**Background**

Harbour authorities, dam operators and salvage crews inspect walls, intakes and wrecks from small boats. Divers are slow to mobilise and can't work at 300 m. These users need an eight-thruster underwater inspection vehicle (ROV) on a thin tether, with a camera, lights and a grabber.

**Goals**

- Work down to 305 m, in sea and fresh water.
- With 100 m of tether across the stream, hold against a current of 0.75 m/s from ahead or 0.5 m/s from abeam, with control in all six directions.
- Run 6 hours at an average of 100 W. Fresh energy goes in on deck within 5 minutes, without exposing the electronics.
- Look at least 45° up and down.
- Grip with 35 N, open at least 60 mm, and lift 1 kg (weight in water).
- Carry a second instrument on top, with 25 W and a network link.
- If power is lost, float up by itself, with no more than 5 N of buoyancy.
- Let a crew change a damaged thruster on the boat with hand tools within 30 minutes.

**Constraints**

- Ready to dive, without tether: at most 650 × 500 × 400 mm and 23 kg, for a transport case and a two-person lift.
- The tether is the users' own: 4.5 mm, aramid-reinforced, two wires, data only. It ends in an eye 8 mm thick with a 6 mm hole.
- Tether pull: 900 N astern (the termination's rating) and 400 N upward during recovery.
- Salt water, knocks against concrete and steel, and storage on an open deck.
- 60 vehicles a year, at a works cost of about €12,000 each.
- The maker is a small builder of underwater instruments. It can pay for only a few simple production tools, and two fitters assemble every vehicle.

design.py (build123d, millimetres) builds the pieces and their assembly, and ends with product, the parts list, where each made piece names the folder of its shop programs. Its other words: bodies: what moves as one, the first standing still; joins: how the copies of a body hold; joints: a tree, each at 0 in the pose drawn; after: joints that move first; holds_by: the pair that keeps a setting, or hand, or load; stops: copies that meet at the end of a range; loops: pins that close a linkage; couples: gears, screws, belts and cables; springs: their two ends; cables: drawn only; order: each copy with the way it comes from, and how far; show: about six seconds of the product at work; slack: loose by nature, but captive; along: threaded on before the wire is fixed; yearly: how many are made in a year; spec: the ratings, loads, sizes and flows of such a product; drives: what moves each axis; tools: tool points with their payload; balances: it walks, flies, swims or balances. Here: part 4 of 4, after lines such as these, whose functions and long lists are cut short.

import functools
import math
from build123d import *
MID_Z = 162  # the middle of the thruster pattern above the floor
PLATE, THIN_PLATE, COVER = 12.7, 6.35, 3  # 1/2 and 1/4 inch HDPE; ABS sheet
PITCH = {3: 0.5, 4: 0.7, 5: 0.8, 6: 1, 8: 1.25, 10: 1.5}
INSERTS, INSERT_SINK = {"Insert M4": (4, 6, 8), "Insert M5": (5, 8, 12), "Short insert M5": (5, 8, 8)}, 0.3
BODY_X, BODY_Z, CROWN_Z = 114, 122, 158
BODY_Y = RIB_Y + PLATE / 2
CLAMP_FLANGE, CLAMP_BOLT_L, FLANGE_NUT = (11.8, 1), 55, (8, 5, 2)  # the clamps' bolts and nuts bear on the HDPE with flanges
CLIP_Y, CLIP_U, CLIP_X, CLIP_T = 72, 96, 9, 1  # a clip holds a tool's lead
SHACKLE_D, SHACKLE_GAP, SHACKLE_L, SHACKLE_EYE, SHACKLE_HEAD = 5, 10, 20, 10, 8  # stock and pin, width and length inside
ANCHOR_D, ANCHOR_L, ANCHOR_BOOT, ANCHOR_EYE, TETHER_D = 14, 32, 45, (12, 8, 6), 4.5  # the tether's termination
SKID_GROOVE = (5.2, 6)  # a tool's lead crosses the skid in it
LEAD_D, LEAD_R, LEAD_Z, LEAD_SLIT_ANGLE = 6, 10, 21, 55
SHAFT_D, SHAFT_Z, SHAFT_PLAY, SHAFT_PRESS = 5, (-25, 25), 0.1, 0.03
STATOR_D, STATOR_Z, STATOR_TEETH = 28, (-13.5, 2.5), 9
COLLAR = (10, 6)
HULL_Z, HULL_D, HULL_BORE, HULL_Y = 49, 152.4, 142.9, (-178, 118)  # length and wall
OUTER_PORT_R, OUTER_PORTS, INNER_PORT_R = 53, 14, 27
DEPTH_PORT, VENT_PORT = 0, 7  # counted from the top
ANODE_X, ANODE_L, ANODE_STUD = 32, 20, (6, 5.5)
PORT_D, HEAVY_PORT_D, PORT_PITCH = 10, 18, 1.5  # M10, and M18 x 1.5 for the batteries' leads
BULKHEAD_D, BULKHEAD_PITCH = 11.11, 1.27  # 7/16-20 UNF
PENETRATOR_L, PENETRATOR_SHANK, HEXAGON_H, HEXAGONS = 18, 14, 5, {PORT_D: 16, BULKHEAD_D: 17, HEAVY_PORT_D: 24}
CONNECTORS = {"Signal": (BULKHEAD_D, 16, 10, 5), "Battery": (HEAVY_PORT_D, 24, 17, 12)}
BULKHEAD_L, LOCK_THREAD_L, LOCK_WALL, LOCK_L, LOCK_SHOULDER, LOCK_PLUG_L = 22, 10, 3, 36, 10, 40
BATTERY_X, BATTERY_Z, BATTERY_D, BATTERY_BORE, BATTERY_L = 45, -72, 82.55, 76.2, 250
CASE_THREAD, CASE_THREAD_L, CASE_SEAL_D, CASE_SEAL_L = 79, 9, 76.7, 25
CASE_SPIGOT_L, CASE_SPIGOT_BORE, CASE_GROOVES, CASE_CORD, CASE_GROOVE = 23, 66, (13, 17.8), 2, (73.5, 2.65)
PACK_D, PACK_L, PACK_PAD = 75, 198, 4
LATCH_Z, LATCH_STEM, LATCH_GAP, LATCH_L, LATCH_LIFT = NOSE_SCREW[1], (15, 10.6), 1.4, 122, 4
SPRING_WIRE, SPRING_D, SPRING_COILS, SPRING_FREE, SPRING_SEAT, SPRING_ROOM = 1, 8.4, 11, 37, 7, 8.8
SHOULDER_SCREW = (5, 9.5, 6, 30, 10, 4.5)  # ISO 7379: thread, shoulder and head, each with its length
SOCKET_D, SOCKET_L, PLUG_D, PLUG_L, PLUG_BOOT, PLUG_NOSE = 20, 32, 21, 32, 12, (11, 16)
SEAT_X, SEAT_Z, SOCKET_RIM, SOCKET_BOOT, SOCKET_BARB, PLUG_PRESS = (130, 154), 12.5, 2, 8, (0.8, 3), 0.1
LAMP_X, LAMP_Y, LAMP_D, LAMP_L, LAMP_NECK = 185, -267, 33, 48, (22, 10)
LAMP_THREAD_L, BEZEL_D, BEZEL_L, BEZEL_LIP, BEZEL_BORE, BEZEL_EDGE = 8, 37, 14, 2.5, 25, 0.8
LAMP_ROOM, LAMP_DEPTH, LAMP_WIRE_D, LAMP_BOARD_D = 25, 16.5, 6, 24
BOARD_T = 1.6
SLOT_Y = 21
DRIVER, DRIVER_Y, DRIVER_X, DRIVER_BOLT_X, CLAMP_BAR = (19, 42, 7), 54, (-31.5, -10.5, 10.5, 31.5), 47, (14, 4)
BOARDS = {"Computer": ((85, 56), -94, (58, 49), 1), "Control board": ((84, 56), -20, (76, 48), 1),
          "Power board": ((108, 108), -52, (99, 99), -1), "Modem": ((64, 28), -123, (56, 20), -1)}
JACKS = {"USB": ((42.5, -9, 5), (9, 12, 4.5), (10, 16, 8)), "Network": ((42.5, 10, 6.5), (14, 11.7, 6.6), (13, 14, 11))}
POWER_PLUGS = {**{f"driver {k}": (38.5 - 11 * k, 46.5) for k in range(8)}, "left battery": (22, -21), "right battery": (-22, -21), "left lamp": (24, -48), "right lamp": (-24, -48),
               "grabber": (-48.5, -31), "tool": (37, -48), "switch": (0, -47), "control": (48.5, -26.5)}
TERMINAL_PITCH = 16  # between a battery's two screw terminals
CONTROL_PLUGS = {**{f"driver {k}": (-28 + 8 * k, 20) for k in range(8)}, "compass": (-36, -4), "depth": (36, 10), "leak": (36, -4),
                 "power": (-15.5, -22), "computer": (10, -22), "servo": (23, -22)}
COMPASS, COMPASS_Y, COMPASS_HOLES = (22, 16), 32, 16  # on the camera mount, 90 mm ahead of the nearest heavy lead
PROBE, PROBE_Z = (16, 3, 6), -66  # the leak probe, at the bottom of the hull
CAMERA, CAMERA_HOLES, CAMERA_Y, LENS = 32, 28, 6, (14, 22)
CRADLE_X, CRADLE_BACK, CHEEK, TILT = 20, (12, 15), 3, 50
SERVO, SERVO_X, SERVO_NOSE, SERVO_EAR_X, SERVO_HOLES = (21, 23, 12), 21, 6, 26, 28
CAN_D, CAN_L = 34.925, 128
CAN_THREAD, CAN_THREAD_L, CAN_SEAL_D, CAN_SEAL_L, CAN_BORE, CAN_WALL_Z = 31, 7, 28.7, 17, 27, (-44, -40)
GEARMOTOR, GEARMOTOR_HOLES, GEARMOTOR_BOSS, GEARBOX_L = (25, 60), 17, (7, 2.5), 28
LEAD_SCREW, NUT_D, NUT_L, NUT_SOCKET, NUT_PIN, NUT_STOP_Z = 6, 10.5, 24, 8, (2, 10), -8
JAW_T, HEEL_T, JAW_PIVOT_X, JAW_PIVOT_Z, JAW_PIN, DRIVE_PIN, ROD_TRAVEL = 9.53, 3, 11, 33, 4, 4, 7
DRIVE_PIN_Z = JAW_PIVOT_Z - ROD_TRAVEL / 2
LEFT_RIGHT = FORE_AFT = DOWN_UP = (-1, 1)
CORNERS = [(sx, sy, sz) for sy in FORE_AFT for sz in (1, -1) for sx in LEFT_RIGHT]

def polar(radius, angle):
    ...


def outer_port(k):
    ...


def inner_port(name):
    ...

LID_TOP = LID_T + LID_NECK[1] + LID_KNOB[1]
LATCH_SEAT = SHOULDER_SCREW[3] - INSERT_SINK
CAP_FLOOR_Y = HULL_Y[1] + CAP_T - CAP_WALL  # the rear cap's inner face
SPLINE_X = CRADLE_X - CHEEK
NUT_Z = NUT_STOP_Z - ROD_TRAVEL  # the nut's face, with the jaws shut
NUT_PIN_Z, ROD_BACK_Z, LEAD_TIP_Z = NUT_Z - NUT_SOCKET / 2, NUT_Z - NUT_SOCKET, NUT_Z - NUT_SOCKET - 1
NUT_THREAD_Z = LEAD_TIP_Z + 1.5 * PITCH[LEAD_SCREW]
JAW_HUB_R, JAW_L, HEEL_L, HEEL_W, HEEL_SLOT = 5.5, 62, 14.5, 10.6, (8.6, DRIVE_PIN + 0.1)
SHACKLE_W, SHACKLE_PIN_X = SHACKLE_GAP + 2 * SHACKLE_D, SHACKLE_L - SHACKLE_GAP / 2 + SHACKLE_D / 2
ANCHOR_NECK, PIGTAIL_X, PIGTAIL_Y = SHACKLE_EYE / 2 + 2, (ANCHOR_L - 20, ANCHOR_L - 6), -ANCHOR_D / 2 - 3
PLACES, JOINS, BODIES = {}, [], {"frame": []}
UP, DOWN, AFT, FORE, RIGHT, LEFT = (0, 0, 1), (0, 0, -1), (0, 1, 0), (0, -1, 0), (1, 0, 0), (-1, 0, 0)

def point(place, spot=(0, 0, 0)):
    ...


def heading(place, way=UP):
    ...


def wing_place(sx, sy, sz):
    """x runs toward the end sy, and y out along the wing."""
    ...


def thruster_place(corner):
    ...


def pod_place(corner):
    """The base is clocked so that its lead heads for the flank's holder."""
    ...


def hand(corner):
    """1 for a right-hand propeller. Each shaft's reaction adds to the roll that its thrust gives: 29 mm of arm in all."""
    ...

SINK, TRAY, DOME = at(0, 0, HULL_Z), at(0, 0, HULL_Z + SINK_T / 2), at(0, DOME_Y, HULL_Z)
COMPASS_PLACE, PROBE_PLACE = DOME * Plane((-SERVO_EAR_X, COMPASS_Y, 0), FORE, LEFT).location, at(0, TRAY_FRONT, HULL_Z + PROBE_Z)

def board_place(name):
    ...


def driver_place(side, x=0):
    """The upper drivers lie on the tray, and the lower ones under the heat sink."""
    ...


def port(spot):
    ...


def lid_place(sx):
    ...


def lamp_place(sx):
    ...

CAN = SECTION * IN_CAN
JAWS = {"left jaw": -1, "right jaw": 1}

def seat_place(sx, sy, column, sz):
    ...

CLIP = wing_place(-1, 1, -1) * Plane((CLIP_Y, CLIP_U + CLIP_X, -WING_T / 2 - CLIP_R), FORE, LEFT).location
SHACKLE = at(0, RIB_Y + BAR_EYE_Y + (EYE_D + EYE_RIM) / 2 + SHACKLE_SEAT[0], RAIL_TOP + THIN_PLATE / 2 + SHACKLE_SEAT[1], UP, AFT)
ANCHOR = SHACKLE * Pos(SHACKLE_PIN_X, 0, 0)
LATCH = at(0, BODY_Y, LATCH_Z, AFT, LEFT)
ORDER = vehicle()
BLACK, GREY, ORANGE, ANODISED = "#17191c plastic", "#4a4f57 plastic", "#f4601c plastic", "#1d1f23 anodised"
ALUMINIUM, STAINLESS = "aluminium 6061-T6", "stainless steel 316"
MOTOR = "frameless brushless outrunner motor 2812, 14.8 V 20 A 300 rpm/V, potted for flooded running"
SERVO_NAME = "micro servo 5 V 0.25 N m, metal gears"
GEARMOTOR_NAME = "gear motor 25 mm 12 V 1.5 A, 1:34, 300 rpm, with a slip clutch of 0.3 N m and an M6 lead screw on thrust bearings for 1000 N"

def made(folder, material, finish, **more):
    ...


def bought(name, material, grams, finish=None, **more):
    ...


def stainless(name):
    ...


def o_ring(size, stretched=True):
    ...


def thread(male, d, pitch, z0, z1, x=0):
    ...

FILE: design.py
PORT_THREAD = [thread(True, PORT_D, PORT_PITCH, 0, -PENETRATOR_SHANK)]
HEAVY_THREAD = [thread(True, HEAVY_PORT_D, PORT_PITCH, 0, -PENETRATOR_SHANK)]
BULKHEAD_THREAD = [thread(True, BULKHEAD_D, BULKHEAD_PITCH, 0, -PENETRATOR_SHANK)]


def lock_thread(kind, male):
    """Between a bulkhead's mouth and its plug's sleeve."""
    mouth = BULKHEAD_L if male else 0
    return thread(male, CONNECTORS[kind][1], PORT_PITCH, mouth, mouth - LOCK_THREAD_L)


def insert(name, grams):
    inside, outside, length = INSERTS[name]
    return bought(f"self-locking threaded insert M{inside} in M{outside}, {length} long", STAINLESS, grams, threads=[thread(male, d, PITCH[d], 0, length) for male, d in ((True, outside), (False, inside))])


# Fittings in the housings are of anodised aluminium; stainless screws go into aluminium with jointing compound, and the anode guards the hull
PIECES = {
    "Rib": made("rib", "HDPE", BLACK),
    "Hull key": made("hull_key", ALUMINIUM, ANODISED),
    "Wing": made("wing", "HDPE", BLACK),
    "Guard": made("guard", "HDPE", BLACK),
    "Rail": made("rail", "HDPE", BLACK),
    "Skid": made("skid", "HDPE", BLACK),
    "Trim weight": made("trim_weight", STAINLESS, STAINLESS),
    "Side plate": made("side_plate", "HDPE", BLACK),
    "Top plate": made("top_plate", "HDPE", BLACK),
    "Tether bar": made("tether_bar", ALUMINIUM, ANODISED),
    "Top cover": made("top_cover", "ABS", BLACK),
    "Belly cover": made("belly_cover", "ABS", BLACK),
    "Nose": made("nose", "ABS", BLACK),
    "Tail": made("tail", "ABS", BLACK),
    "Post": made("post", "ABS", BLACK),
    "Float": made("float", "foam", "#d9c98a plastic"),
    "End float": made("end_float", "foam", "#d9c98a plastic"),
    "Holder": made("holder", "PA12", GREY),
    "Duct": made("duct", "PC", BLACK),
    "Fork": made("fork", "PA12", GREY),
    "Lead clip": made("lead_clip", "PA12", BLACK),
    "Motor base": made("motor_base", "PA12", BLACK),
    "Nose cone": made("nose_cone", "PC", BLACK),
    "Right propeller": made("right_propeller", "PA12", ORANGE),
    "Left propeller": made("left_propeller", "PA12", ORANGE),
    "Rotor hub": made("rotor_hub", ALUMINIUM, ANODISED),
    "Shaft": made("shaft", STAINLESS, STAINLESS),
    "Hull tube": made("hull_tube", ALUMINIUM, ANODISED),
    "Front flange": made("front_flange", ALUMINIUM, ANODISED),
    "Rear cap": made("rear_cap", ALUMINIUM, ANODISED),
    "Switch knob": made("switch_knob", "acetal (POM)", "red plastic"),
    "Dome": made("dome", "acrylic", "clear"),
    "Dome ring": made("dome_ring", ALUMINIUM, ANODISED),
    "Battery tube": made("battery_tube", ALUMINIUM, ANODISED, threads=[thread(False, CASE_THREAD, 1, s * BATTERY_L / 2, s * (BATTERY_L / 2 - CASE_THREAD_L)) for s in DOWN_UP]),
    "Battery cap": made("battery_cap", ALUMINIUM, ANODISED, threads=[thread(True, CASE_THREAD, 1, -2, -CASE_THREAD_L)]),
    "Battery lid": made("battery_lid", ALUMINIUM, ANODISED, threads=[thread(True, CASE_THREAD, 1, -2, -CASE_THREAD_L)]),
    "Pack pad": made("pack_pad", "foam", "dark grey plastic"),
    "Latch": made("latch", "PA12", GREY),
    "Latch spring": made("latch_spring", STAINLESS, STAINLESS),
    "Lamp body": made("lamp_body", ALUMINIUM, ANODISED, threads=[thread(True, LAMP_D, 1, 0, -LAMP_THREAD_L)]),
    "Bezel": made("bezel", ALUMINIUM, ANODISED, threads=[thread(False, LAMP_D, 1, 1 - LAMP_THREAD_L, 0)]),
    "Window": made("window", "acrylic", "clear"),
    "Reflector": made("reflector", ALUMINIUM, "aluminium"),
    "Lamp board": made("lamp_board", "FR4", "white plastic"),
    "Lamp bracket": made("lamp_bracket", "PA12", BLACK),
    "Tray": made("tray", "aluminium 5052-H32", "aluminium"),
    "Heat sink": made("heat_sink", ALUMINIUM, "aluminium"),
    "Power board": made("power_board", "FR4", "green plastic"),
    "Control board": made("control_board", "FR4", "green plastic"),
    "Driver clamp": made("driver_clamp", "PA12", GREY),
    "Camera mount": made("camera_mount", "PA12", BLACK),
    "Cradle": made("cradle", "PA12", BLACK),
    "Grabber can": made("grabber_can", ALUMINIUM, ANODISED, threads=[thread(False, CAN_THREAD, 1, z, z + s * CAN_THREAD_L) for z, s in ((0, -1), (-CAN_L, 1))]),
    "Grabber cap": made("grabber_cap", ALUMINIUM, ANODISED, threads=[thread(True, CAN_THREAD, 1, -2, -CAN_THREAD_L)]),
    "Grabber head": made("grabber_head", ALUMINIUM, ANODISED, threads=[thread(True, CAN_THREAD, 1, -2, -CAN_THREAD_L)]),
    "Push rod": made("push_rod", STAINLESS, STAINLESS),
    "Drive nut": made("drive_nut", "phosphor bronze", "phosphor bronze", threads=[thread(False, LEAD_SCREW, PITCH[LEAD_SCREW], NUT_Z - NUT_L, NUT_THREAD_Z)]),
    "Jaw": made("jaw", ALUMINIUM, ANODISED),
    "Saddle": made("saddle", "PA12", BLACK),
    "Stator": bought(MOTOR, "copper", 58),
    "Magnet ring": bought(MOTOR, "stainless steel 430", 34),
    "Sleeve": bought("flanged plain bearing 5 x 7 x 5, for under water", "acetal (POM)", 0.3, "white plastic"),
    "Collar": bought("shaft collar DIN 705 A 5, stainless", STAINLESS, 2.6, threads=[{"male": False, "d": 3, "pitch": 0.5, "from": [COLLAR[0] / 2, 0, COLLAR[1] / 2], "to": [SHAFT_D / 2, 0, COLLAR[1] / 2]}]),
    "Pack": bought("lithium-ion battery pack 14.8 V 21 Ah 60 A, 4S6P 18650, with 60 A fuse, thermistor and a common-port protection board that charges by the same two poles", "PVC", 1350, "blue plastic"),
    "Driver": bought("brushless motor driver 7-26 V 30 A, reversible, sensorless, on a heat spreader", ALUMINIUM, 17, "blue plastic"),
    "Computer": bought("single-board computer 85 x 56, 5 V 5 W, with Ethernet and heat sink", "FR4", 55, "green plastic"),
    "Modem": bought("two-wire tether modem with USB, 5 V 2 W", "FR4", 20, "blue plastic"),
    "USB plug": bought("USB-A plug, angled, moulded on its lead", "PVC", 5, "blue plastic"),
    "Network plug": bought("RJ45 plug, angled, moulded on its lead", "PVC", 6, "grey plastic"),
    "Compass": bought("three-axis compass module 22 x 16, 3.3 V, I2C", "FR4", 2, "blue plastic"),
    "Leak probe": bought("leak probe with a sponge tip, self-adhesive, on a two-core lead", "ABS", 1, "white plastic"),
    "Camera": bought("low-light HD board camera 32 x 32, 5 V 1 W, with M12 lens", "FR4", 17, BLACK),
    "Servo case": bought(SERVO_NAME, "ABS", 12, BLACK),
    "Servo output": bought(SERVO_NAME, "brass C360", 1, threads=[{"male": False, "d": 2, "pitch": 0.4, "from": [SPLINE_X, 0, 0], "to": [SPLINE_X + 5.5, 0, 0]}]),
    "Gearmotor case": bought(GEARMOTOR_NAME, "steel DC01", 88, "zinc steel",
                                 threads=[{"male": False, "d": 3, "pitch": 0.5, "from": [s * GEARMOTOR_HOLES / 2, 0, 0], "to": [s * GEARMOTOR_HOLES / 2, 0, -6]} for s in LEFT_RIGHT]),
    "Lead screw": bought(GEARMOTOR_NAME, "steel C45", 5, threads=[thread(True, LEAD_SCREW, PITCH[LEAD_SCREW], GEARMOTOR_BOSS[1] + 0.1, LEAD_TIP_Z - CAN_WALL_Z[0])]),
    "Penetrator": bought("potted cable gland (penetrator) M10 with O-ring, IP68 to 950 m", ALUMINIUM, 7, "red paint", threads=PORT_THREAD),
    "Heavy penetrator": bought("potted cable gland (penetrator) M18 x 1.5 with O-ring, IP68 to 950 m", ALUMINIUM, 22, "red paint", threads=HEAVY_THREAD),
    "Depth sensor": bought("pressure sensor 50 bar, 3.3 V, M10 with face seal", ALUMINIUM, 10, "red paint", threads=PORT_THREAD),
    "Vent": bought("pressure relief and vacuum test valve M10 with face seal", ALUMINIUM, 10, ANODISED, threads=PORT_THREAD),
    "Switch": bought("sealed rotary main and stop switch 24 V 5 A, M10 with face seal, 6 mm shaft with a flat", ALUMINIUM, 16, "red paint", threads=PORT_THREAD),
    "Anode": bought("zinc anode, 16 across flats x 20, with M6 stud", "zinc", 33, threads=[thread(True, ANODE_STUD[0], PITCH[ANODE_STUD[0]], 0, -ANODE_STUD[1])]),
    "Signal bulkhead": bought("wet-mate bulkhead connector 4 poles 5 A, 7/16-20 with face seal", ALUMINIUM, 14, ANODISED, threads=[*BULKHEAD_THREAD, lock_thread("Signal", True)]),
    "Battery bulkhead": bought("wet-mate bulkhead connector, sockets: 2 poles 60 A, M18 x 1.5 with face seal", ALUMINIUM, 36, ANODISED,
                               threads=[*HEAVY_THREAD, lock_thread("Battery", True)]),
    "Socket": bought("wet-mate in-line socket 3 poles 20 A, moulded on its lead", "rubber CR", 18, "#3a3d42 plastic"),
    "Tool socket": bought("wet-mate in-line socket 6 poles 5 A, moulded on its lead", "rubber CR", 18, "#3a3d42 plastic"),
    "Thruster plug": bought("wet-mate in-line plug 3 poles 20 A, moulded on its lead", "rubber CR", 20, BLACK),
    "Lamp plug": bought("wet-mate in-line plug 6 poles 5 A, orange, moulded on the lamp's lead", "rubber CR", 20, "#ff9a10 plastic"),
    "Grabber plug": bought("wet-mate in-line plug 6 poles 5 A, orange, moulded on the grabber's lead", "rubber CR", 20, "#ff9a10 plastic"),
    "Blanking plug": bought("wet-mate blanking plug with 6 dummy pins, orange", "rubber CR", 17, "#ff9a10 plastic"),
    "Battery plug": bought("wet-mate in-line plug, pins: 2 poles 60 A, moulded on its lead", "rubber CR", 24, BLACK),
    "Signal plug": bought("wet-mate in-line plug 4 poles 5 A, moulded on its lead", "rubber CR", 10, BLACK),
    "Battery sleeve": bought("locking sleeve M24 x 1.5 for a wet-mate plug", "acetal (POM)", 16, "red plastic", threads=[lock_thread("Battery", False)]),
    "Signal sleeve": bought("locking sleeve M16 x 1.5 for a wet-mate plug", "acetal (POM)", 11, "red plastic", threads=[lock_thread("Signal", False)]),
    "Tether shackle": bought("forged D-shackle 5 mm, working load 3 kN", STAINLESS, 10, threads=[thread(False, SHACKLE_D, PITCH[SHACKLE_D], -SHACKLE_GAP / 2, -SHACKLE_W / 2, SHACKLE_PIN_X)]),
    "Shackle pin": bought("self-locking shackle pin M5 x 20, countersunk, with a hexagon socket", STAINLESS, 3, threads=[thread(True, SHACKLE_D, PITCH[SHACKLE_D], -SHACKLE_GAP / 2, -SHACKLE_W / 2)]),
    "Tether anchor": bought("potted eye termination with bend restrictor for a 4.5 mm aramid tether, 900 N", STAINLESS, 42, BLACK),
    "Cable clip": bought("P-clip for 5 mm cable", "PA6", 0.6, BLACK),
    "Insert M4": insert("Insert M4", 0.8),
    "Insert M5": insert("Insert M5", 2.4),
    "Short insert M5": insert("Short insert M5", 1.6),
    "Hull O-ring": o_ring("136 x 3"),
    "Dome O-ring": o_ring("102x2.5", stretched=False),
    "Battery O-ring": o_ring("72 x 2"),
    "Window O-ring": o_ring("24 x 2"),
    "Grabber O-ring": o_ring("25 x 2"),
    "Rod O-ring": o_ring("6x1.5", stretched=False),
    "Standoff M2.5": stainless("STANDOFF M2.5x10"),
    "Standoff M3": stainless("STANDOFF M3x10"),
    "Pin 4x8": stainless("ISO2338 4x8"),
    "Pin 2x10": stainless("ISO2338 2x10"),
    "Clevis pin": stainless("clevis pin 4 x 22.5 with a groove for an E-clip"),
    "Shoulder screw": bought("shoulder screw ISO 7379, 6 x 30, M5", STAINLESS, 10, threads=[thread(True, SHOULDER_SCREW[0], PITCH[SHOULDER_SCREW[0]], -SHOULDER_SCREW[3], -SHOULDER_SCREW[3] - SHOULDER_SCREW[1])]),
    "E-clip 3.2": stainless("DIN6799 3.2"),
    "Flange nut M5": bought("nylon-insert lock nut with flange, DIN 6926 M5", STAINLESS, 2, threads=[thread(False, 5, PITCH[5], 0, FLANGE_NUT[1])]),
    "Lock nut M4": stainless("ISO10511 M4"),
    "Lock nut M3": stainless("ISO10511 M3"),
    "Washer M4": stainless("wide washer ISO 7093-1 M4, 12 x 1"),
    "Cap screw M2x6": stainless("ISO4762 M2x6"),
    "Cap screw M2.5x6": stainless("ISO4762 M2.5x6"),
    "Cap screw M3x8": stainless("ISO4762 M3x8"),
    "Cap screw M3x12": stainless("ISO4762 M3x12"),
    "Cap screw M3x40": stainless("ISO4762 M3x40"),
    "Cap screw M4x16": stainless("ISO4762 M4x16"),
    "Cap screw M4x20": stainless("ISO4762 M4x20"),
    "Cap screw M4x25": stainless("ISO4762 M4x25"),
    "Cap screw M4x30": stainless("ISO4762 M4x30"),
    "Cap screw M5x110": stainless("ISO4762 M5x110"),
    "Cap screw M5x20": stainless("ISO4762 M5x20"),
    "Cap screw M5x50": stainless("ISO4762 M5x50"),
    "Flange screw M5x55": bought("socket button screw with flange, ISO 7380-2 M5 x 55", STAINLESS, 8, threads=[thread(True, 5, PITCH[5], 0, -CLAMP_BOLT_L)]),
    "Button screw M3x6": stainless("ISO7380 M3x6"),
    "Button screw M4x16": stainless("ISO7380 M4x16"),
    "Button screw M4x20": stainless("ISO7380 M4x20"),
    "Button screw M5x25": stainless("ISO7380 M5x25"),
    "Sunk screw M3x8": stainless("ISO10642 M3x8"),
    "Sunk screw M4x25": stainless("ISO10642 M4x25"),
    "Sunk screw M4x35": stainless("ISO10642 M4x35"),
    "Set screw M3x3": stainless("ISO4026 M3x3"),
    "Set screw M3x4": stainless("ISO4026 M3x4"),
    "Tapping screw 2.2x6.5": stainless("TAPPING 2.2x6.5"),
    "Tapping screw 2.9x9.5": stainless("TAPPING 2.9x9.5"),
    "Tapping screw 2.9x13": stainless("TAPPING 2.9x13"),
    "Tapping screw 2.9x16": stainless("TAPPING 2.9x16"),
}


# ---------------------------------------------------------------- cables

def cable(d, corners, finish="black rubber", radius=None, end="frame"):
    """A cable along straight runs between corners (x, y, z) or (x, y, z, radius), each rounded as widely as its runs and the radius allow."""
    spots, radii = [Vector(*c[:3]) for c in corners], [c[3] if len(c) > 3 else radius or 3.3 * d for c in corners]
    runs = [b - a for a, b in zip(spots, spots[1:])]
    ways = [run.normalized() for run in runs]
    halves = [0, *(math.radians(a.get_angle(b)) / 2 for a, b in zip(ways, ways[1:])), 0]
    room = [0.98 * run.length / max(math.tan(a) + math.tan(b), 1e-6) for run, a, b in zip(runs, halves, halves[1:])]
    stops = [(spots[0], ways[0])]
    for k, (a, b) in enumerate(zip(ways, ways[1:])):
        r, half = min(radii[k + 1], room[k], room[k + 1]), halves[k + 1]
        if half > 0.01:
            stops += [(spots[k + 1] - a * r * math.tan(half), a), (spots[k + 1] + (b - a).normalized() * r * (1 / math.cos(half) - 1), (a + b).normalized()),
                      (spots[k + 1] + b * r * math.tan(half), b)]
    stops.append((spots[-1], ways[-1]))
    stops = [stop for stop, after in zip(stops, stops[1:]) if (after[0] - stop[0]).length > 1.5] + stops[-1:]
    return {"d": d, "finish": finish, "through": [[end if k == len(stops) - 1 else "frame", [round(v, 2) for v in spot], [round(v, 4) for v in way]] for k, (spot, way) in enumerate(stops)]}


def spot(x, y, z):
    return x, y, z + MID_Z


def level(corner, y=None, z=None):
    """The same corner at another y, or another height above the middle."""
    return corner[0], corner[1] if y is None else y, corner[2] if z is None else z + MID_Z


def on_board(name, x, y, high):
    return point(board_place(name), (x, y, BOARD_T + high))


def plugged(board, name, high):
    return on_board(board, *(POWER_PLUGS if board == "Power board" else CONTROL_PLUGS)[name], high)


def driver_end(side, x, sy):
    return spot(x, DRIVER_Y + sy * DRIVER[1] / 2, point(driver_place(side), (0, 0, DRIVER[2] / 2))[2] - MID_Z)


def ess(start, end):
    """The corners of an S-bend between two runs along y."""
    length = end[1] - start[1]
    run = math.dist(start, end) ** 2 / (4 * length)
    return [level(start, y=start[1] + 1.02 * run), level(end, y=end[1] - 1.02 * run)]


def hoop(start, end, z):
    return [start, level(start, z=z), level(end, z=z), end]


def inside_port(place):
    return point(place, (0, 0, -PENETRATOR_SHANK))


# A battery's lead has two cores of 6 mm2, and each driver two of 2.5 mm2, in silicone
HEAVY_LEAD, HEAVY_CORE, SUPPLY_CORE, LAMP_LEAD, LINK_LEAD, DATA_LEAD, SIGNAL_LEAD = 11.5, 5.5, 3.6, 5, 4.4, 3.6, 2
XT30_PITCH = 5
UNDER_TRAY, OVER_TRAY, BESIDE_TRAY = 2, 96, 62  # where leads run inside the hull
# From the hull to a flank's seat (end, column, row): its port, counted from the top for the left flank and from the bottom for the right one,
# the y of its loop, its lane through the rib, and where it leaves that lane
HARNESS = {(-1, 0, 1): (3, 163, (86, -10), -11), (-1, 0, -1): (2, 169.5, (90, 0), 6), (-1, 1, -1): (1, 176, (94, -4), 13),
           (1, 1, -1): (-1, 182, (89, 10), 4), (1, 0, -1): (-2, 188, (92, -10), 11), (1, 0, 1): (-3, 194.5, (93, 6), 11)}
# Each lead lies in a flat spiral inside the tail, so that the rear cap draws out by 230 mm, past the fuses, with all of them on
LOOP_R, LOOP_RISE, LOOP_ENTRY, LOOP_STEP, LOOP_EXITS = 60, 14, 32, 30, {-1: -102, 1: -21}


def service_loop(sx, k, y):
    start = 180 + sx * 90 + k * 360 / OUTER_PORTS
    first = start - LOOP_ENTRY
    steps = math.ceil((first - LOOP_EXITS[sx]) / LOOP_STEP)
    step = (first - LOOP_EXITS[sx]) / steps
    ring = [polar((LOOP_R + LOOP_RISE * n * step / 360) / math.cos(math.radians(step / 2)), first - n * step) for n in range(steps + 1)]
    corners = [spot(x, y, HULL_Z + z) for x, z in (polar(OUTER_PORT_R, start), *ring)]
    return [corners[0], *[(*corner, LOOP_R) for corner in corners[1:]]]


def inside_lead(sx, k, through):
    """What a port brings to the flank sx: a driver's phases, a lamp's supply, the grabber's, or that of the spare tool port."""
    side = math.copysign(1, through[0])
    if abs(k) > 1:
        driver = driver_end(-sx, side * DRIVER_X[abs(k)], 1)
        return [driver, *ess(driver, through)]
    if k > 0:
        plug = plugged("Power board", "right lamp" if sx > 0 else "left lamp", 6)
        under = [plug, level(plug, z=UNDER_TRAY), spot(side * 36, -60, UNDER_TRAY - 5)]
        if sx > 0:
            return [*under, spot(36, 60, UNDER_TRAY - 5), level(through, y=96)]
        return [*under, spot(-40, -22, UNDER_TRAY), spot(-BESIDE_TRAY, -12, 30), spot(-BESIDE_TRAY, -12, 70), spot(-40, 0, OVER_TRAY + 4), level(through, y=60)]
    if sx > 0:
        plug = plugged("Power board", "tool", 6)
        return [plug, level(plug, z=UNDER_TRAY - 6), spot(-28, -60, UNDER_TRAY - 12), spot(-28, 50, UNDER_TRAY - 12), level(through, y=84)]
    plug = plugged("Power board", "grabber", 6)
    return [plug, level(plug, z=18), spot(BESIDE_TRAY, plug[1] + 30, 18), spot(BESIDE_TRAY, plug[1] + 40, 70), spot(42, 20, OVER_TRAY), level(through, y=70)]


def harness(sx, sy, column, row):
    """From a driver or a board, through its penetrator, its loop, the rib and the side plate, into a socket."""
    k, y, (lane_x, lane_z), leave_y = HARNESS[sy, column, row]
    loop, lane, socket = service_loop(sx, k, y), spot(sx * lane_x, y, lane_z), point(seat_place(sx, sy, column, row))
    return [*inside_lead(sx, k, level(loop[0], y=CAP_FLOOR_Y + 2)), *loop, lane, level(lane, y=leave_y), level(socket, y=leave_y if sy > 0 else -leave_y / 2), socket]


def thruster_lead(corner):
    sx, sy, sz = corner
    pod = pod_place(corner)
    return cable(LEAD_D, [*harness(sx, sy, 0, sz)[:-1], spot(sx * SEAT_X[0], sy * 134, sz * SEAT_Z), spot(sx * 160, sy * 166, sz * 4),
                          point(pod, (72, 0, LEAD_Z)), point(pod, (LEAD_R, 0, LEAD_Z)), point(pod, (LEAD_R, 0, STATOR_Z[1]))])


def spare_lead():
    """It ends in the spare socket, behind the blanking plug."""
    *run, socket = harness(1, 1, 1, -1)
    return cable(LAMP_LEAD, [*run, level(socket, y=socket[1] - PLUG_NOSE[1])], radius=20)


def angled_end(kind, sy):
    """Where the lead leaves an angled plug, fore or aft."""
    (x, y, z), _, body = JACKS[kind]
    return on_board("Computer", x + body[0] / 2, y + sy * body[1] / 2, z)


def network_lead():
    """The tool port's two data pairs, from the computer to that port's penetrator."""
    plug, (x, y, z) = angled_end("Network", 1), inside_port(port(outer_port(OUTER_PORTS // 2 + HARNESS[1, 1, -1][0])))
    through = x + (LAMP_LEAD + DATA_LEAD) / 2, y, z
    return cable(DATA_LEAD, [plug, level(plug, y=-5), spot(BESIDE_TRAY, 16, 60), spot(BESIDE_TRAY, 30, 24), spot(44, 48, UNDER_TRAY + 6), spot(10, 68, UNDER_TRAY - 10),
                             level(through, y=88), through], "grey rubber")


def lamp_lead(sx):
    *run, socket = harness(sx, -1, 1, -1)
    board, back = (point(lamp_place(sx), (0, 0, z)) for z in (-LAMP_DEPTH, -LAMP_L - PENETRATOR_L))
    return cable(LAMP_LEAD, [*run, *ess(level(socket, y=socket[1] - SOCKET_RIM - PLUG_L - PLUG_BOOT), back), board], radius=20)


def grabber_lead():
    """From the left flank's aft tool socket, through the wing's clip and the skid's groove, to the gear motor."""
    *run, socket = harness(-1, 1, 1, -1)
    wing, clip, groove_z = wing_place(-1, 1, -1), point(CLIP), -BODY_Z - PLATE + SKID_GROOVE[1] - LAMP_LEAD / 2 - 0.2
    return cable(LAMP_LEAD, [*run, level(socket, y=135), point(wing, (135, 114, 40)), point(wing, (100, 120, 14)), level(clip, y=CLIP_Y + 17), level(clip, y=CLIP_Y - 27),
                             spot(-104, 0, groove_z), spot(0, 0, groove_z), spot(0, -40, groove_z), point(CAN, (0, 0, -CAN_L - 34)), point(CAN, (0, 0, CAN_WALL_Z[0] - GEARMOTOR[1]))])


def battery_leads(sx):
    """The lead from a pack to its penetrator, and the two cores from there to the power board, where they end in booted right-angle ring lugs: M5 for plus, M4 for minus."""
    side = "right" if sx > 0 else "left"
    plug, through = plugged("Power board", f"{side} battery", 10), inside_port(port(inner_port(f"{side} battery")))
    pack, turn_y = point(lid_place(sx), (0, 0, -CASE_SPIGOT_L - PACK_PAD)), BODY_Y + LID_TOP + BULKHEAD_L + LOCK_PLUG_L + 3.3 * HEAVY_LEAD
    leads = [cable(HEAVY_LEAD, [pack, level(pack, y=turn_y), level(through, y=turn_y), through])]
    for way, finish in ((sx, "red rubber"), (-sx, "black rubber")):
        start, pin = (through[0] + way * HEAVY_CORE / 2, *through[1:]), (plug[0] + way * TERMINAL_PITCH / 2, *plug[1:])
        leads.append(cable(HEAVY_CORE, [start, *ess(start, level(start, y=60, z=UNDER_TRAY + 3)), level(pin, z=UNDER_TRAY + 3), pin], finish))
    return leads


def driver_leads(x, side):
    """A driver's two cores from the power board, and its pulses from the control board."""
    pair = 2 * DRIVER_X.index(x)
    supply, pulses = plugged("Power board", f"driver {pair + (side > 0)}", 10), plugged("Control board", f"driver {pair + (side < 0)}", 6)
    _, y, z = driver_end(side, x, -1)
    leads, pulse_x, high = [], x - 4.8 * (side > 0), pulses[2] + 9
    for way, finish in ((-1, "red rubber"), (1, "black rubber")):
        pin, core_x, low = level(supply, y=supply[1] + way * XT30_PITCH / 2), x + 4.8 * side + 1.9 * way, supply[2] - 17 + 2.5 * way
        leads.append(cable(SUPPLY_CORE, [pin, (*pin[:2], low), (core_x, SLOT_Y, low), (core_x, SLOT_Y, z), (core_x, y, z)], finish))
    return [*leads, cable(SIGNAL_LEAD, [pulses, (*pulses[:2], high), (pulse_x, SLOT_Y + 3, high), (pulse_x, SLOT_Y + 3, z), (pulse_x, y, z)], "white rubber")]


def to_modem(sx):
    """Down through a notch of the tray, and up into one of the modem's two sockets."""
    modem = on_board("Modem", -sx * 27, 0, 9)
    return [spot(sx * 51, modem[1], 20), level(modem, z=20), modem]


def tether():
    """The tether itself; its slack pigtail, which loops past the shackle to the signal plug; and the pair from the bulkhead to the modem."""
    through, pigtail = inside_port(port(inner_port("tether"))), point(ANCHOR, (PIGTAIL_X[0], PIGTAIL_Y, 0))
    return [cable(TETHER_D, [spot(30, 330, 185), point(ANCHOR, (ANCHOR_L + ANCHOR_BOOT + 30, 0, 0)), point(ANCHOR, (ANCHOR_L, 0, 0))], "#b9a44a rubber", 100, "anchor"),
            cable(TETHER_D, [through, level(through, y=228), spot(48, 232, 120), (48, 222, pigtail[2]), (48, 148, pigtail[2]), level(pigtail, y=148), pigtail], "#b9a44a rubber", 20, "anchor"),
            cable(DATA_LEAD, [through, level(through, y=80), spot(-8, 20, OVER_TRAY + 8), spot(-30, -70, OVER_TRAY + 4), spot(-51, BOARDS["Modem"][1], 84), *to_modem(-1)], "#b9a44a rubber")]


def switch_lead(side, finish):
    switch, plug = inside_port(port((0, 0))), plugged("Power board", "switch", 12)
    corners = [switch, level(switch, y=101), level(switch, y=101, z=UNDER_TRAY + 6), level(plug, z=UNDER_TRAY + 6), plug]
    return cable(SIGNAL_LEAD, [(x + 2 * side, y, z) for x, y, z in corners], finish)


def servo_lead(side, finish):
    plug, servo = plugged("Control board", "servo", 6), point(DOME, (SERVO_X + 12, SERVO[1] - SERVO_NOSE, 0))
    corners = [plug, level(plug, z=OVER_TRAY), spot(24, -112, OVER_TRAY), spot(36, -134, 70), spot(36, -152, 70), level(servo, y=-168), servo]
    return cable(1.4, [(x + 1.6 * side, y, z) for x, y, z in corners], finish, 7)


def sensor_leads():
    depth, compass, leak = (plugged("Control board", name, 6) for name in ("depth", "compass", "leak"))
    sensor, board, probe = inside_port(port(outer_port(DEPTH_PORT))), point(COMPASS_PLACE, (0, COMPASS[1] / 2 - 2.5, BOARD_T + 3)), point(PROBE_PLACE, (0, PROBE[1], 0))
    return [cable(SIGNAL_LEAD, corners, "white rubber") for corners in (
        [sensor, level(sensor, y=90), spot(14, 30, OVER_TRAY - 8), level(depth, z=OVER_TRAY - 8), depth],
        [board, (-40, *board[1:]), spot(-36, -152, 70), spot(-36, -134, 70), spot(-36, -118, 84), level(compass, z=84), compass],
        [probe, level(probe, y=-128), spot(58, -126, 16), spot(58, -123, 80), level(leak, z=86), leak])]


def board_leads():
    """The leads between the boards, and that of the camera."""
    link, feed = plugged("Power board", "control", 6), plugged("Control board", "power", 6)
    usb, video = angled_end("USB", -1), on_board("Computer", 0, -24.5, 5.5)
    return [cable(LINK_LEAD, [link, level(link, z=20), spot(-BESIDE_TRAY, link[1] + 28, 20), spot(-BESIDE_TRAY + 3, feed[1], 90), level(feed, z=90), feed], "grey rubber"),
            cable(DATA_LEAD, hoop(plugged("Control board", "computer", 6), on_board("Computer", -16, 24.5, 8.5), 87), "grey rubber"),
            cable(DATA_LEAD, [usb, level(usb, y=BOARDS["Modem"][1]), *to_modem(1)], "blue rubber"),
            cable(DATA_LEAD, [video, level(video, z=92), spot(0, -156, 92), spot(0, -160, HULL_Z), point(DOME, (0, CAMERA_Y + BOARD_T, 0))], end="camera")]


# Supply and drives
#   14.8 V, 2 x 60 A: each battery module, with its own 60 A fuse, feeds four thrusters (44 A at full speed) and takes back their braking current; a suppressor on each rail clips what it refuses
#   A module enters the power board by two 85 A screw terminals. Ashore it is charged through the same two sockets of its bulkhead, so that no socket is empty in the water
#   Each rail passes two protected 40 A switches on the power board, two thrusters on each. The control board arms them, and throttles a side to 50 A by the current that they measure
#   14.8 V, 7 A at most for all else: from the fuller module by two 10 A diodes. So a module gives 57 A at most, both run down together (622 Wh, 6.2 h at 100 W), and either one alone works all of these:
#     0.7 A for the logic, through the main switch on the rear cap. Off, it drops the thrusters' switches and all that follows
#     3.8 A for lamps, servo and grabber, and 2.5 A for a tool, through a transistor that the main switch holds on, and three resettable fuses
#   5 V, 2 A: converter on the power board, by the grey leads to control board and computer, and from there to modem and camera
#   5 V, 2 A: a second converter, for the servo
#   3.3 V, 0.2 A: regulator on the control board, for its microcontroller, the inertial sensor, compass, depth sensor and leak probe, each by a white lead
#   Thrusters 0 to 7, 11 A at full speed and 17 A peak: a 20 A fuse in a holder, a red and a black core and a driver each, then penetrator, socket, plug and the 6 mm lead; pulses by the white leads
#   Lamps, 2 x 1 A, held constant in each lamp: dimming switch on the power board, by the fore orange plugs
#   Grabber, 1.5 A: bridge on the power board, which limits the current, by the left aft orange plug; the slip clutch takes the motor's run-on at the jaws' grip and at the open stop
#   Spare tool port, for a sonar, by the right aft orange plug: two poles of battery voltage from a fuse and a current-limiting switch of its own, off until the pilot calls for it;
#     four poles of Ethernet from the computer, isolated by its jack's transformers. No logic rail or processor pin leaves the hull
#   Camera tilt, 0.6 A: servo output of the control board, by its three thin leads
#   Tether, data only: signal bulkhead to the modem, which has its data and its 5 V from the computer by the blue lead
#   A lead is drawn in one piece and at its jacket's diameter through plug, socket and penetrator
CABLES = [*map(thruster_lead, CORNERS), *map(lamp_lead, LEFT_RIGHT), spare_lead(), network_lead(), grabber_lead(), *battery_leads(-1), *battery_leads(1),
          *[lead for x in DRIVER_X for side in DOWN_UP for lead in driver_leads(x, side)], *tether(), switch_lead(1, "red rubber"), switch_lead(-1, "black rubber"),
          servo_lead(-1, "brown rubber"), servo_lead(0, "red rubber"), servo_lead(1, "orange rubber"), *sensor_leads(), *board_leads()]
PROPELLERS = [f"propeller {k}" for k in range(len(CORNERS))]
SCREW_TURN = 360 * ROD_TRAVEL / PITCH[LEAD_SCREW]
DRIVE_PIN_AT = point(CAN, (0, 0, DRIVE_PIN_Z))


def thrust(turn, way):
    """The propellers' angles after turning on by so much, for way(sx, sy, sz) at each corner."""
    return {name: turn * way(*corner) * hand(corner) for name, corner in zip(PROPELLERS, CORNERS)}

product = {
    "name": "Eight-thruster inspection ROV",
    "yearly": 60,
    "pieces": PIECES,
    "bodies": BODIES,
    "joins": JOINS,
    "joints": [*[{"name": name, "type": "hinge", "on": "frame", "moves": name, "at": point(thruster_place(corner)), "axis": heading(thruster_place(corner))}
                 for name, corner in zip(PROPELLERS, CORNERS)],
               {"name": "tilt", "type": "hinge", "on": "frame", "moves": "camera", "at": point(DOME), "axis": list(RIGHT), "range": [-TILT, TILT]},
               {"name": "grip", "type": "hinge", "on": "frame", "moves": "lead screw", "at": point(CAN), "axis": heading(CAN, DOWN), "range": [0, SCREW_TURN]},
               {"name": "rod", "type": "slide", "on": "frame", "moves": "push rod", "at": point(CAN), "axis": heading(CAN), "range": [0, ROD_TRAVEL]},
               *[{"name": name, "type": "hinge", "on": "frame", "moves": name, "at": point(CAN, (sx * JAW_PIVOT_X, 0, JAW_PIVOT_Z)), "axis": heading(CAN, (0, sx, 0))} for name, sx in JAWS.items()],
               {"name": "latch", "type": "turn-slide", "on": "frame", "moves": "latch", "at": point(LATCH), "axis": list(AFT), "range": {"slide": [0, LATCH_LIFT]},
                "after": {"latch.slide": LATCH_LIFT}, "holds_by": ["Latch-1", "Battery lid-1"]},
               {"name": "shackle", "type": "ball", "on": "frame", "moves": "shackle", "at": point(SHACKLE), "axis": list(AFT), "slack": True},
               {"name": "anchor", "type": "hinge", "on": "shackle", "moves": "anchor", "at": point(ANCHOR), "axis": heading(ANCHOR), "slack": True}],
    "stops": [{"joint": "rod", "at": ROD_TRAVEL, "between": ["Drive nut-1", "Grabber head-1"]},
              {"joint": "latch.slide", "at": 0, "between": ["Latch-1", "Battery lid-1"]}, {"joint": "latch.slide", "at": LATCH_LIFT, "between": ["Latch-1", "Shoulder screw-1"]}],
    "springs": [{"copy": "Latch spring-1", "from": ["latch", point(LATCH, (0, 0, SPRING_SEAT))], "to": ["frame", point(LATCH, (0, 0, LATCH_SEAT))]}],
    "couples": [{"follows": "rod", "drive": "grip", "ratio": PITCH[LEAD_SCREW] / 360, "between": ["Drive nut-1", "Lead screw-1"]}],
    "loops": [{"type": "slot", "between": [name, "push rod"], "at": DRIVE_PIN_AT, "axis": heading(CAN, AFT), "along": heading(CAN, (sx * JAW_PIVOT_X, 0, ROD_TRAVEL / 2))} for name, sx in JAWS.items()],
    "drives": [*[{"joint": name, "by": [f"Stator-{k + 1}", f"Magnet ring-{k + 1}"], "rated": 0.4, "peak": 0.5, "speed": 3300 * 6} for k, name in enumerate(PROPELLERS)],
               {"joint": "tilt", "by": ["Servo case-1", "Servo output-1"], "rated": 0.1, "peak": 0.25, "speed": 300},
               {"joint": "grip", "by": ["Gearmotor case-1", "Lead screw-1"], "rated": 0.2, "peak": 0.28, "speed": 300 * 6}],
    "tools": [{"on": "Grabber head-1", "at": point(CAN, (0, 0, JAW_PIVOT_Z + JAW_L - 8)), "payload_kg": 1}],
    "balances": True,
    "cables": CABLES,
    "order": ORDER,
    "show": [{"light": True, "seconds": 0.4},
             {"move": {**thrust(720, lambda sx, sy, sz: -sy), "tilt": -TILT}, "seconds": 1.4, "steady": True},
             {"move": {**thrust(1440, lambda sx, sy, sz: -sy), "tilt": TILT, "grip": SCREW_TURN}, "seconds": 1.6, "steady": True},
             {"move": {**thrust(1800, lambda sx, sy, sz: -sy), "tilt": 30, "grip": 0}, "seconds": 1.4, "steady": True},
             {"move": {**thrust(720, lambda sx, sy, sz: -sy), "tilt": 0}, "seconds": 1.4, "steady": True}],
    # The tether bar takes the termination's rating aft, and upward twice the vehicle's weight in air, as in a recovery; two upper wings carry that weight too.
    "spec": {"size": [430, 575, 340], "grams": 18400, "volts": 14.8, "watts": 100, "run_hours": 6, "ip": 68,
             "loads": [{"on": "Tether bar-1", "newtons": 900, "way": list(AFT), "at": point(SHACKLE)}, {"on": "Tether bar-1", "newtons": 400, "way": list(UP), "at": point(SHACKLE)},
                       {"on": "Wing-2", "newtons": 100, "way": list(UP), "at": point(wing_place(-1, 1, 1), (0, 116, 0))},
                       {"on": "Motor base-1", "newtons": 40, "way": heading(thruster_place(CORNERS[0]))}],
             "work": [{"drive": "grip", "by": "motor", "out": "right jaw", "travel": 35, "newtons": 2200, "rated": 280}]},
}
